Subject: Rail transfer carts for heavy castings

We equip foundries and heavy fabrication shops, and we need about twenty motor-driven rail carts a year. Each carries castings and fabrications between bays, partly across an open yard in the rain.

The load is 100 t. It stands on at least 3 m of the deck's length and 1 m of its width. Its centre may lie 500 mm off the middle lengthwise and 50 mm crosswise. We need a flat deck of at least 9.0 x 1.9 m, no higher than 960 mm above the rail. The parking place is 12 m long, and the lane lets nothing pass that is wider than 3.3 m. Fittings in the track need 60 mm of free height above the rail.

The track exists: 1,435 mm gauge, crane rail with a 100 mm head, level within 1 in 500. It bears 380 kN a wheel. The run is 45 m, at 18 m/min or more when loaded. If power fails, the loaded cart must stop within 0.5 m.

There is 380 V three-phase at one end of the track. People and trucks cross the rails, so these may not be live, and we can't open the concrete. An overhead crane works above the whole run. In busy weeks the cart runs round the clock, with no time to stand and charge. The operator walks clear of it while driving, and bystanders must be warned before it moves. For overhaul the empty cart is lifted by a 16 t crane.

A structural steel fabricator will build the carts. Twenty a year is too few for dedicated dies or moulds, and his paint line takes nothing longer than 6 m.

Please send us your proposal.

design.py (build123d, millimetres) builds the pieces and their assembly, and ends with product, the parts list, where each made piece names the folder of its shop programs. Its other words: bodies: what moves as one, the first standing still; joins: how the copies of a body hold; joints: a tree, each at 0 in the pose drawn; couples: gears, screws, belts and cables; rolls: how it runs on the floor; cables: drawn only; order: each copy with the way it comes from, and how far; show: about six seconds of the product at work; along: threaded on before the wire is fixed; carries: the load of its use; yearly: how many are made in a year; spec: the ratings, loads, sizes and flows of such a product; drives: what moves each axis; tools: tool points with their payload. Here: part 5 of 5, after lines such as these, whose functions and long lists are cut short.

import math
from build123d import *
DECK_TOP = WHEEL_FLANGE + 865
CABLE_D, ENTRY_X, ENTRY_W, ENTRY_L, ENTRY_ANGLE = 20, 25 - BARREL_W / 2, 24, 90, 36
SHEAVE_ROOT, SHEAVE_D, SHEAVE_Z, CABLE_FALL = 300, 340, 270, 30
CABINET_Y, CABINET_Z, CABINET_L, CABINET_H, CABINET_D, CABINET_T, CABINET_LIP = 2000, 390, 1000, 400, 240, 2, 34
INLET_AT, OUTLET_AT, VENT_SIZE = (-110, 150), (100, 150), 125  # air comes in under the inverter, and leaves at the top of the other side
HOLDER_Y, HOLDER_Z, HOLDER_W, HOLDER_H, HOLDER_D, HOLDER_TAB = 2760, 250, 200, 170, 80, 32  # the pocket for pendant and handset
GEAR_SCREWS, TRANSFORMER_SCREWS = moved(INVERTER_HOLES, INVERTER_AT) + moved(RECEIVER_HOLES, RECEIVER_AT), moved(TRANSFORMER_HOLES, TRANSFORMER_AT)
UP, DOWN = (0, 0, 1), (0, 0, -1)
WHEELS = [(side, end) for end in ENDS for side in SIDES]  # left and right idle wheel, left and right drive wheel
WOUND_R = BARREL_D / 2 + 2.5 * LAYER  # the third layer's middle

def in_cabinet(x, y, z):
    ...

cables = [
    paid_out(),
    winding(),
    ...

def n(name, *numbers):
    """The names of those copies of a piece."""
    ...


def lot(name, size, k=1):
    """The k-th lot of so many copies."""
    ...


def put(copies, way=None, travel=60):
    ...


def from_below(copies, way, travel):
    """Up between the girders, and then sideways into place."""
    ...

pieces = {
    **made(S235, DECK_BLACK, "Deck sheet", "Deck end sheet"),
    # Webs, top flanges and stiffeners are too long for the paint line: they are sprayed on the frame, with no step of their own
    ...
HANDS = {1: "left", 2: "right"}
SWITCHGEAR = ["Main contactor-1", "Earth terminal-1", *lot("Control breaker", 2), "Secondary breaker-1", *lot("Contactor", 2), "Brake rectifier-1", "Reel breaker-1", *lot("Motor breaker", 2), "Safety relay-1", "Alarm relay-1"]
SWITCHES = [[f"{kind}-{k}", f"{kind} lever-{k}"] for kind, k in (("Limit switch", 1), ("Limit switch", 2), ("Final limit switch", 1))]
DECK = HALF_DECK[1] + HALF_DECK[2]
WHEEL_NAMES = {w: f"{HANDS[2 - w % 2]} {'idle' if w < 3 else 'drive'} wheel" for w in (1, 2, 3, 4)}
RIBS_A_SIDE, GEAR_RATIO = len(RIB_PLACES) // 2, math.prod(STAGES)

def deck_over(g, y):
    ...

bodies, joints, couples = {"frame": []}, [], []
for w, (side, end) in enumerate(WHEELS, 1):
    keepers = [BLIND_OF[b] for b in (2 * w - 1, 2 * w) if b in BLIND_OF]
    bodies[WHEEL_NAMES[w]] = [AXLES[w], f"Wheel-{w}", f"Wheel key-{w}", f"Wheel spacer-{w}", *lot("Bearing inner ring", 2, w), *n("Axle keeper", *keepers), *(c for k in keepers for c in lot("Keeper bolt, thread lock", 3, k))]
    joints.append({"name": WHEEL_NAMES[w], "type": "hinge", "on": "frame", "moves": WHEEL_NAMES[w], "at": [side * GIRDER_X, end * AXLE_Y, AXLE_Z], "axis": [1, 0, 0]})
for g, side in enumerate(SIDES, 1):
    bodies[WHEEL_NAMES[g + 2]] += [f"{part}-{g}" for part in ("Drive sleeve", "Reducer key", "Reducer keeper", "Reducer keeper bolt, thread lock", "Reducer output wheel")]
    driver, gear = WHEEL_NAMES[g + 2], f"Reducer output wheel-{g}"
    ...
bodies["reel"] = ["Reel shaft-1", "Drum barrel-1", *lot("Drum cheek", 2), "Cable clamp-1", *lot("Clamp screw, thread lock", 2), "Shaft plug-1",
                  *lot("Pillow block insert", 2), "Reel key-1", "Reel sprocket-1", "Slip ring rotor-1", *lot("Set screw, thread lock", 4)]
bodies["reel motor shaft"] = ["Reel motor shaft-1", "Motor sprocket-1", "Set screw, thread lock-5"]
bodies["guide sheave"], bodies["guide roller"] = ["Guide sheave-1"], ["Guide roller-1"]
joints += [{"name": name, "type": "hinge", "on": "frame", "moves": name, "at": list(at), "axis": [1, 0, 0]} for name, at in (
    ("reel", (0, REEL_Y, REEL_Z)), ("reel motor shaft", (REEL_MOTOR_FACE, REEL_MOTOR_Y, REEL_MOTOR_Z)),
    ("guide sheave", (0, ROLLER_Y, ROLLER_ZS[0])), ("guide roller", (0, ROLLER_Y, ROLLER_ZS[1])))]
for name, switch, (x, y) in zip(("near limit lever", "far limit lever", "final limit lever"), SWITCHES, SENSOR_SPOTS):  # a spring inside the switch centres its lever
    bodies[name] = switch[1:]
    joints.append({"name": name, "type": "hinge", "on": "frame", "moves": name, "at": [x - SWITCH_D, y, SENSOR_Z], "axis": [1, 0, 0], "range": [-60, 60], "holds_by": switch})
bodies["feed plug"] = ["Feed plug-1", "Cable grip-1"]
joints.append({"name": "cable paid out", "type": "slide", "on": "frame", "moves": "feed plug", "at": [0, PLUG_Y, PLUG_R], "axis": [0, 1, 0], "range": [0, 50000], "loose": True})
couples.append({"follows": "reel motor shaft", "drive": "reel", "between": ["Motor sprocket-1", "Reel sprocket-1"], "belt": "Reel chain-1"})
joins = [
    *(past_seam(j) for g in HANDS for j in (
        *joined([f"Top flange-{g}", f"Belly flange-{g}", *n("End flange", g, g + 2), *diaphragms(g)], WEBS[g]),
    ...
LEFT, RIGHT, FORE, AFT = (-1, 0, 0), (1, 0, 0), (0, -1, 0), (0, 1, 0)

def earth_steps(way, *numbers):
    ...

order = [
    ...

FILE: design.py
    {"put": ["Slip ring rotor-1", "Slip ring housing-1"], "path": [[145, 0, 0], [0, 0, -150], [-60, 0, 0], [0, 0, -550]]}, from_below(["Set screw, thread lock-4"], FORE, 20),
    put(["Reel motor-1", "Reel motor shaft-1"], DOWN, 400), put(lot("Reel motor bolt", 4), DOWN, 50),
    *({"put": lot(f"Reel motor {part}", 4), "path": [[0, 0, 30], [0, -330, 0], [0, 0, -700]]} for part in ("washer", "nut")),
    {"group": "guard back", "steps": [put(["Guard back-1"]), put(lot("Guard post", 2), LEFT), put(lot("Guard screw", 2), RIGHT, 20)]},
    {"put": ["@guard back"], "path": [[-90, 0, 0], [0, 0, -60], [0, -700, 0], [0, 0, -640]]}, {"put": lot("Guard bolt, thread lock", 2), "path": [[0, 0, 30], [-150, 0, 0], [0, 0, -700]]},
    from_below(["Reel sprocket-1", "Motor sprocket-1"], LEFT, 70), from_below(n("Set screw, thread lock", 3, 5), FORE, 20),
    {"put": ["Reel chain-1"], "in_place": "opened"}, from_below(["Chain guard-1"], LEFT, 90), from_below(lot("Guard screw", 2, 2), LEFT, 20),
    {"group": "guide", "steps": [put(["Guide plate-1"]), put(lot("Guide cheek", 2), FORE), put(["Guide sheave-1", "Guide roller-1"], FORE, 250), put(lot("Roller pin", 2), LEFT, 120),
                                 put(lot("Roller shim ring", 2), RIGHT, 20), put(lot("Circlip", 2), RIGHT, 20)]},
    put(["@guide"], DOWN, 700), put(lot("Guide bolt", 4), AFT), put(lot("Guide nut", 4), FORE, 30),
    {"group": "cabinet", "steps": [
        put(["Cabinet shell-1"]), put(["Cabinet inlet side-1"], FORE), put(["Cabinet side-1"], AFT), put([*lot("Standoff", 4), "Earth standoff-1"], LEFT, 20),
        *({"put": n("Door standoff", k, k + 2, k + 4), "path": [[-10, 0, 0], [0, 0, way], [60, 0, 0]]} for k, way in ((1, 40), (2, -40))),
        put(["Cabinet entry plate-1"], RIGHT, 260), put(["Mounting plate-1"], RIGHT, 260), put(["Upper hat rail-1", "Lower hat rail-1", "Inverter-1", "Control transformer-1", "Radio receiver-1"], RIGHT, 260), *earth_steps(RIGHT, 1, 2),
        put([*lot("Plate screw", 4), *lot("Gear screw", len(GEAR_SCREWS)), *lot("Transformer screw, thread lock", 4), *lot("Rail screw", 4)], RIGHT, 20),
        put([*SWITCHGEAR, "Terminal strip-1"], RIGHT, 260),
        put(["Inlet louvre-1", "Cabinet fan-1"], FORE), put(["Cable gland-1"], FORE), put(["Outlet filter-1", "Cable gland-2", "Gland nut-1"], AFT, 20),
        {"put": ["Gland nut-2"], "path": [[0, -60, 0], [0, 0, 40], [260, 0, 0]]}, put(["Antenna-1"], UP), {"put": ["Panel nut-7"], "path": [[0, 0, -60], [90, 0, 0]]}]},

    put(["@cabinet"], RIGHT, 300), put(["Supply box-1", "Supply breaker-1"], RIGHT, 300), put(["Supply entry plate-1"], RIGHT, 200), put(lot("Cabinet bolt, thread lock", 8), RIGHT, 30), *earth_steps(RIGHT, 4),
    {"group": "door", "steps": [put(["Cabinet door-1"]), put(["Earth standoff-2"], RIGHT), put(["Door seal-1"], LEFT), *earth_steps(LEFT, 3),
                                put([*lot("Pilot lamp", 3), "Key switch-1", "Reset button-1", "Emergency stop button-1"], RIGHT), put(lot("Panel nut", 6), LEFT), put(["Key switch contacts-1"], LEFT)]},
    put(["@door"], RIGHT), put(["Supply door-1"], RIGHT), put(lot("Door screw", 6) + lot("Supply door screw", 4), RIGHT, 30),
    *(step for k, way in enumerate((RIGHT, RIGHT, LEFT), 1) for step in (put([f"Emergency stop station-{k}", f"Station button-{k}"], way), put(lot("Station screw", 2, k), way, 80))),
    from_below(["Braking resistor-1"], LEFT, 60), from_below(lot("Resistor screw, thread lock", 2), LEFT, 70),
    put(["Pendant holder-1"], RIGHT, 200), put(lot("Holder screw, thread lock", 4), RIGHT, 30),
    *({"put": copies, "path": [[0, 0, HOLDER_H + 10], [200, 0, 0]]} for copies in (["Pendant-1", "Pendant stop button-1"], ["Radio handset-1"])),
    *(put([f"Sounder-{k}", f"Sounder cap-{k}"], DOWN, 350) for k in (1, 2)), *(put([f"Alarm {part}-{k}" for part in ("body", "lens", "cage")], DOWN, 350) for k in (1, 2)),
    put(lot("Alarm bolt, thread lock", 8), DOWN, 30),
    *(put(switch, LEFT) for switch in SWITCHES), put(lot("Switch screw, thread lock", 6), LEFT), put(["Grommet-1"], FORE, 30), put(n("Grommet", 2, 3), AFT, 30),
    *(step for w, (_, end) in enumerate(WHEELS, 1) for step in (put([f"Buffer-{w}", f"Buffer stud-{w}"], (0, end, 0)), put([f"Buffer nut-{w}"], (0, -end, 0), 40))),
    put(["Cable grip-1", "Feed plug-1"], UP),
]

PAYLOAD_KG, TRAVEL, MOTOR_NM, MOTOR_RPM, GEAR_EFFICIENCY = 100000, 1500, 54.7, 960, 0.94
WHEEL_NM, REEL_TURN = round(MOTOR_NM * GEAR_RATIO * GEAR_EFFICIENCY, -1), round(math.degrees(TRAVEL / WOUND_R))
SHEAVE_TURN = -round(math.degrees(2 * TRAVEL / (SHEAVE_ROOT + CABLE_D)))

product = {
    "name": "Rail transfer cart KPJ-100T",
    "yearly": 20,
    "pieces": pieces,
    "bodies": bodies,
    "joins": joins,
    "joints": joints,
    "couples": couples,
    "drives": [*({"joint": WHEEL_NAMES[g + 2], "by": [f"Motor stator-{g}", f"Motor rotor-{g}"], "rated": WHEEL_NM, "peak": 1.5 * WHEEL_NM, "speed": round(6 * MOTOR_RPM / GEAR_RATIO), "brake": True} for g in HANDS),
               {"joint": "reel", "by": ["Reel motor-1", "Reel motor shaft-1"], "rated": 48, "peak": 48, "speed": 135, "brake": False}],
    "rolls": {"along": [0, 1, 0], "wheels": [[name, f"Wheel-{w}"] for w, name in WHEEL_NAMES.items()]},
    "tools": [{"on": deck_over(1, 0), "at": [0, 0, DECK_TOP], "payload_kg": PAYLOAD_KG}],
    "carries": [{"on": DECK, "newtons": round(PAYLOAD_KG * 9.81)}],
    # Supply rails
    #   380 V three-phase, 27 A: feed point fused at 40 A and with a residual-current device of type B, floor plug 63 A, reeling cable 4 x 10 mm2 (36 A when wound in three layers), slip rings 60 A, isolator and breaker 32 A, main contactor 40 A.
    #   380 V at 0 to 50 Hz, 25 A and 38 A at peak: the inverter, behind the main contactor.
    #   170 V DC, 0.8 A: the brake rectifier, behind the main contactor, a 2 A breaker and the brake contactor, whose coil needs both the safety relay and the inverter's relay.
    #   36 V AC, 6 A: the control transformer, ahead of the main contactor, between a 2 A breaker and a 6 A one; the terminal strip hands it on.
    #   24 V DC, 0.1 A: the inverter's own supply for its inputs and the alarm relay's coil.
    # Loads
    #   Left and right motor, 12.6 A each: the inverter, a motor breaker each, the terminal strip, cable 4 x 2.5 + 2 x 1 mm2.
    #   Left and right brake, 0.4 A each: the rectifier, by the 2 x 1 mm2 cores of the motor's cable.
    #   Braking resistor, 15 A at 700 V: the inverter's chopper, cable 3 x 2.5 + 2 x 0.5 mm2. It takes 10 kW; a loaded stop in 2 s gives back 7.4 kJ, 7.4 kW at most.
    #     Its thermal switch lies in the safety relay's supply, and so drops the main contactor until the next reset: a shorted chopper's 6 kW is cut off at 150 C, in a minute.
    #   Reel motor, 1.1 A: the reel breaker and a contactor that the inverter's second relay closes, cable 4 x 1.5 mm2.
    #   Sounders and flashing lamps, 0.6 A: 36 V through the alarm relay, cable 3 x 1 mm2. The inverter's transistor output holds that relay from a travel command
    #     to standstill, and the start is delayed by 2 s: they warn before and during travel, and are off when the cart is parked or stopped.
    #   Pilot lamps, filter fan, safety relay and radio receiver: 36 V.
    # Controls
    #   Key switch: at "radio" it gives the 24 V to the receiver's relays. At "pendant" it gives them to the pendant's buttons (cable 12 x 1 mm2), and two contacts bridge
    #     the receiver's stop relays, so the handset may be off or lost. Held on against its spring, two more bridge the final limit, to back off it by the pendant.
    #   Forward and reverse: each runs from the strip through both contacts of its limit switch (cable 4 x 0.75 mm2) to two inputs of the inverter, direction and full speed.
    #     The cam's first step lifts the roller by 12, 2 m before the buffers meet: within 0.35 m the cart creeps at 5 m/min, with 0.5 kJ for buffers that take 3.
    #     Its second step lifts it by 30, 0.8 m before they meet, and stops that direction.
    #   Final limit (cable 4 x 0.75 mm2): its cams lift it by 20, 0.5 m before the buffers meet. From full speed and loaded, the brakes' 46 kN then stop the cart in 0.23 m.
    #   Stop: the buttons of three stations (cable 4 x 0.75 mm2), door and pendant, the final limit and the receiver's stop relays lie in series in both channels of the safety relay.
    #     It drops the main contactor, the inverter's safe torque off and the brake contactor, watches both contactors' mirror contacts, and closes again only by the reset button.
    # Earth: the supply's core runs by the earth terminal to the strip; frame, shell, both doors and mounting plate have a lead each,
    #   and motors and resistor a core in their cables. Cores and links between neighbouring terminals are drawn as one cable or left out
    "cables": cables,
    "order": order,
    "show": [{"move": {"roll": -TRAVEL, "cable paid out": TRAVEL, "reel": REEL_TURN, "guide sheave": SHEAVE_TURN}, "seconds": 4.5, "steady": True},
             {"light": True, "seconds": 0.5},
             {"move": {"roll": -TRAVEL / 2, "cable paid out": TRAVEL / 2, "reel": REEL_TURN / 2, "guide sheave": SHEAVE_TURN / 2}, "seconds": 2.3, "steady": True}],
    "spec": {"grams": 14100000, "size": [None, None, DECK_TOP], "volts": 380, "watts": 11500,
             "flows": [{"of": "air", "bar": 0, "in": in_cabinet(10 - CABINET_L / 2, *INLET_AT), "out": in_cabinet(CABINET_L / 2 - 8, *OUTLET_AT), "bore": 6}]},  # the cabinet's cooling
}
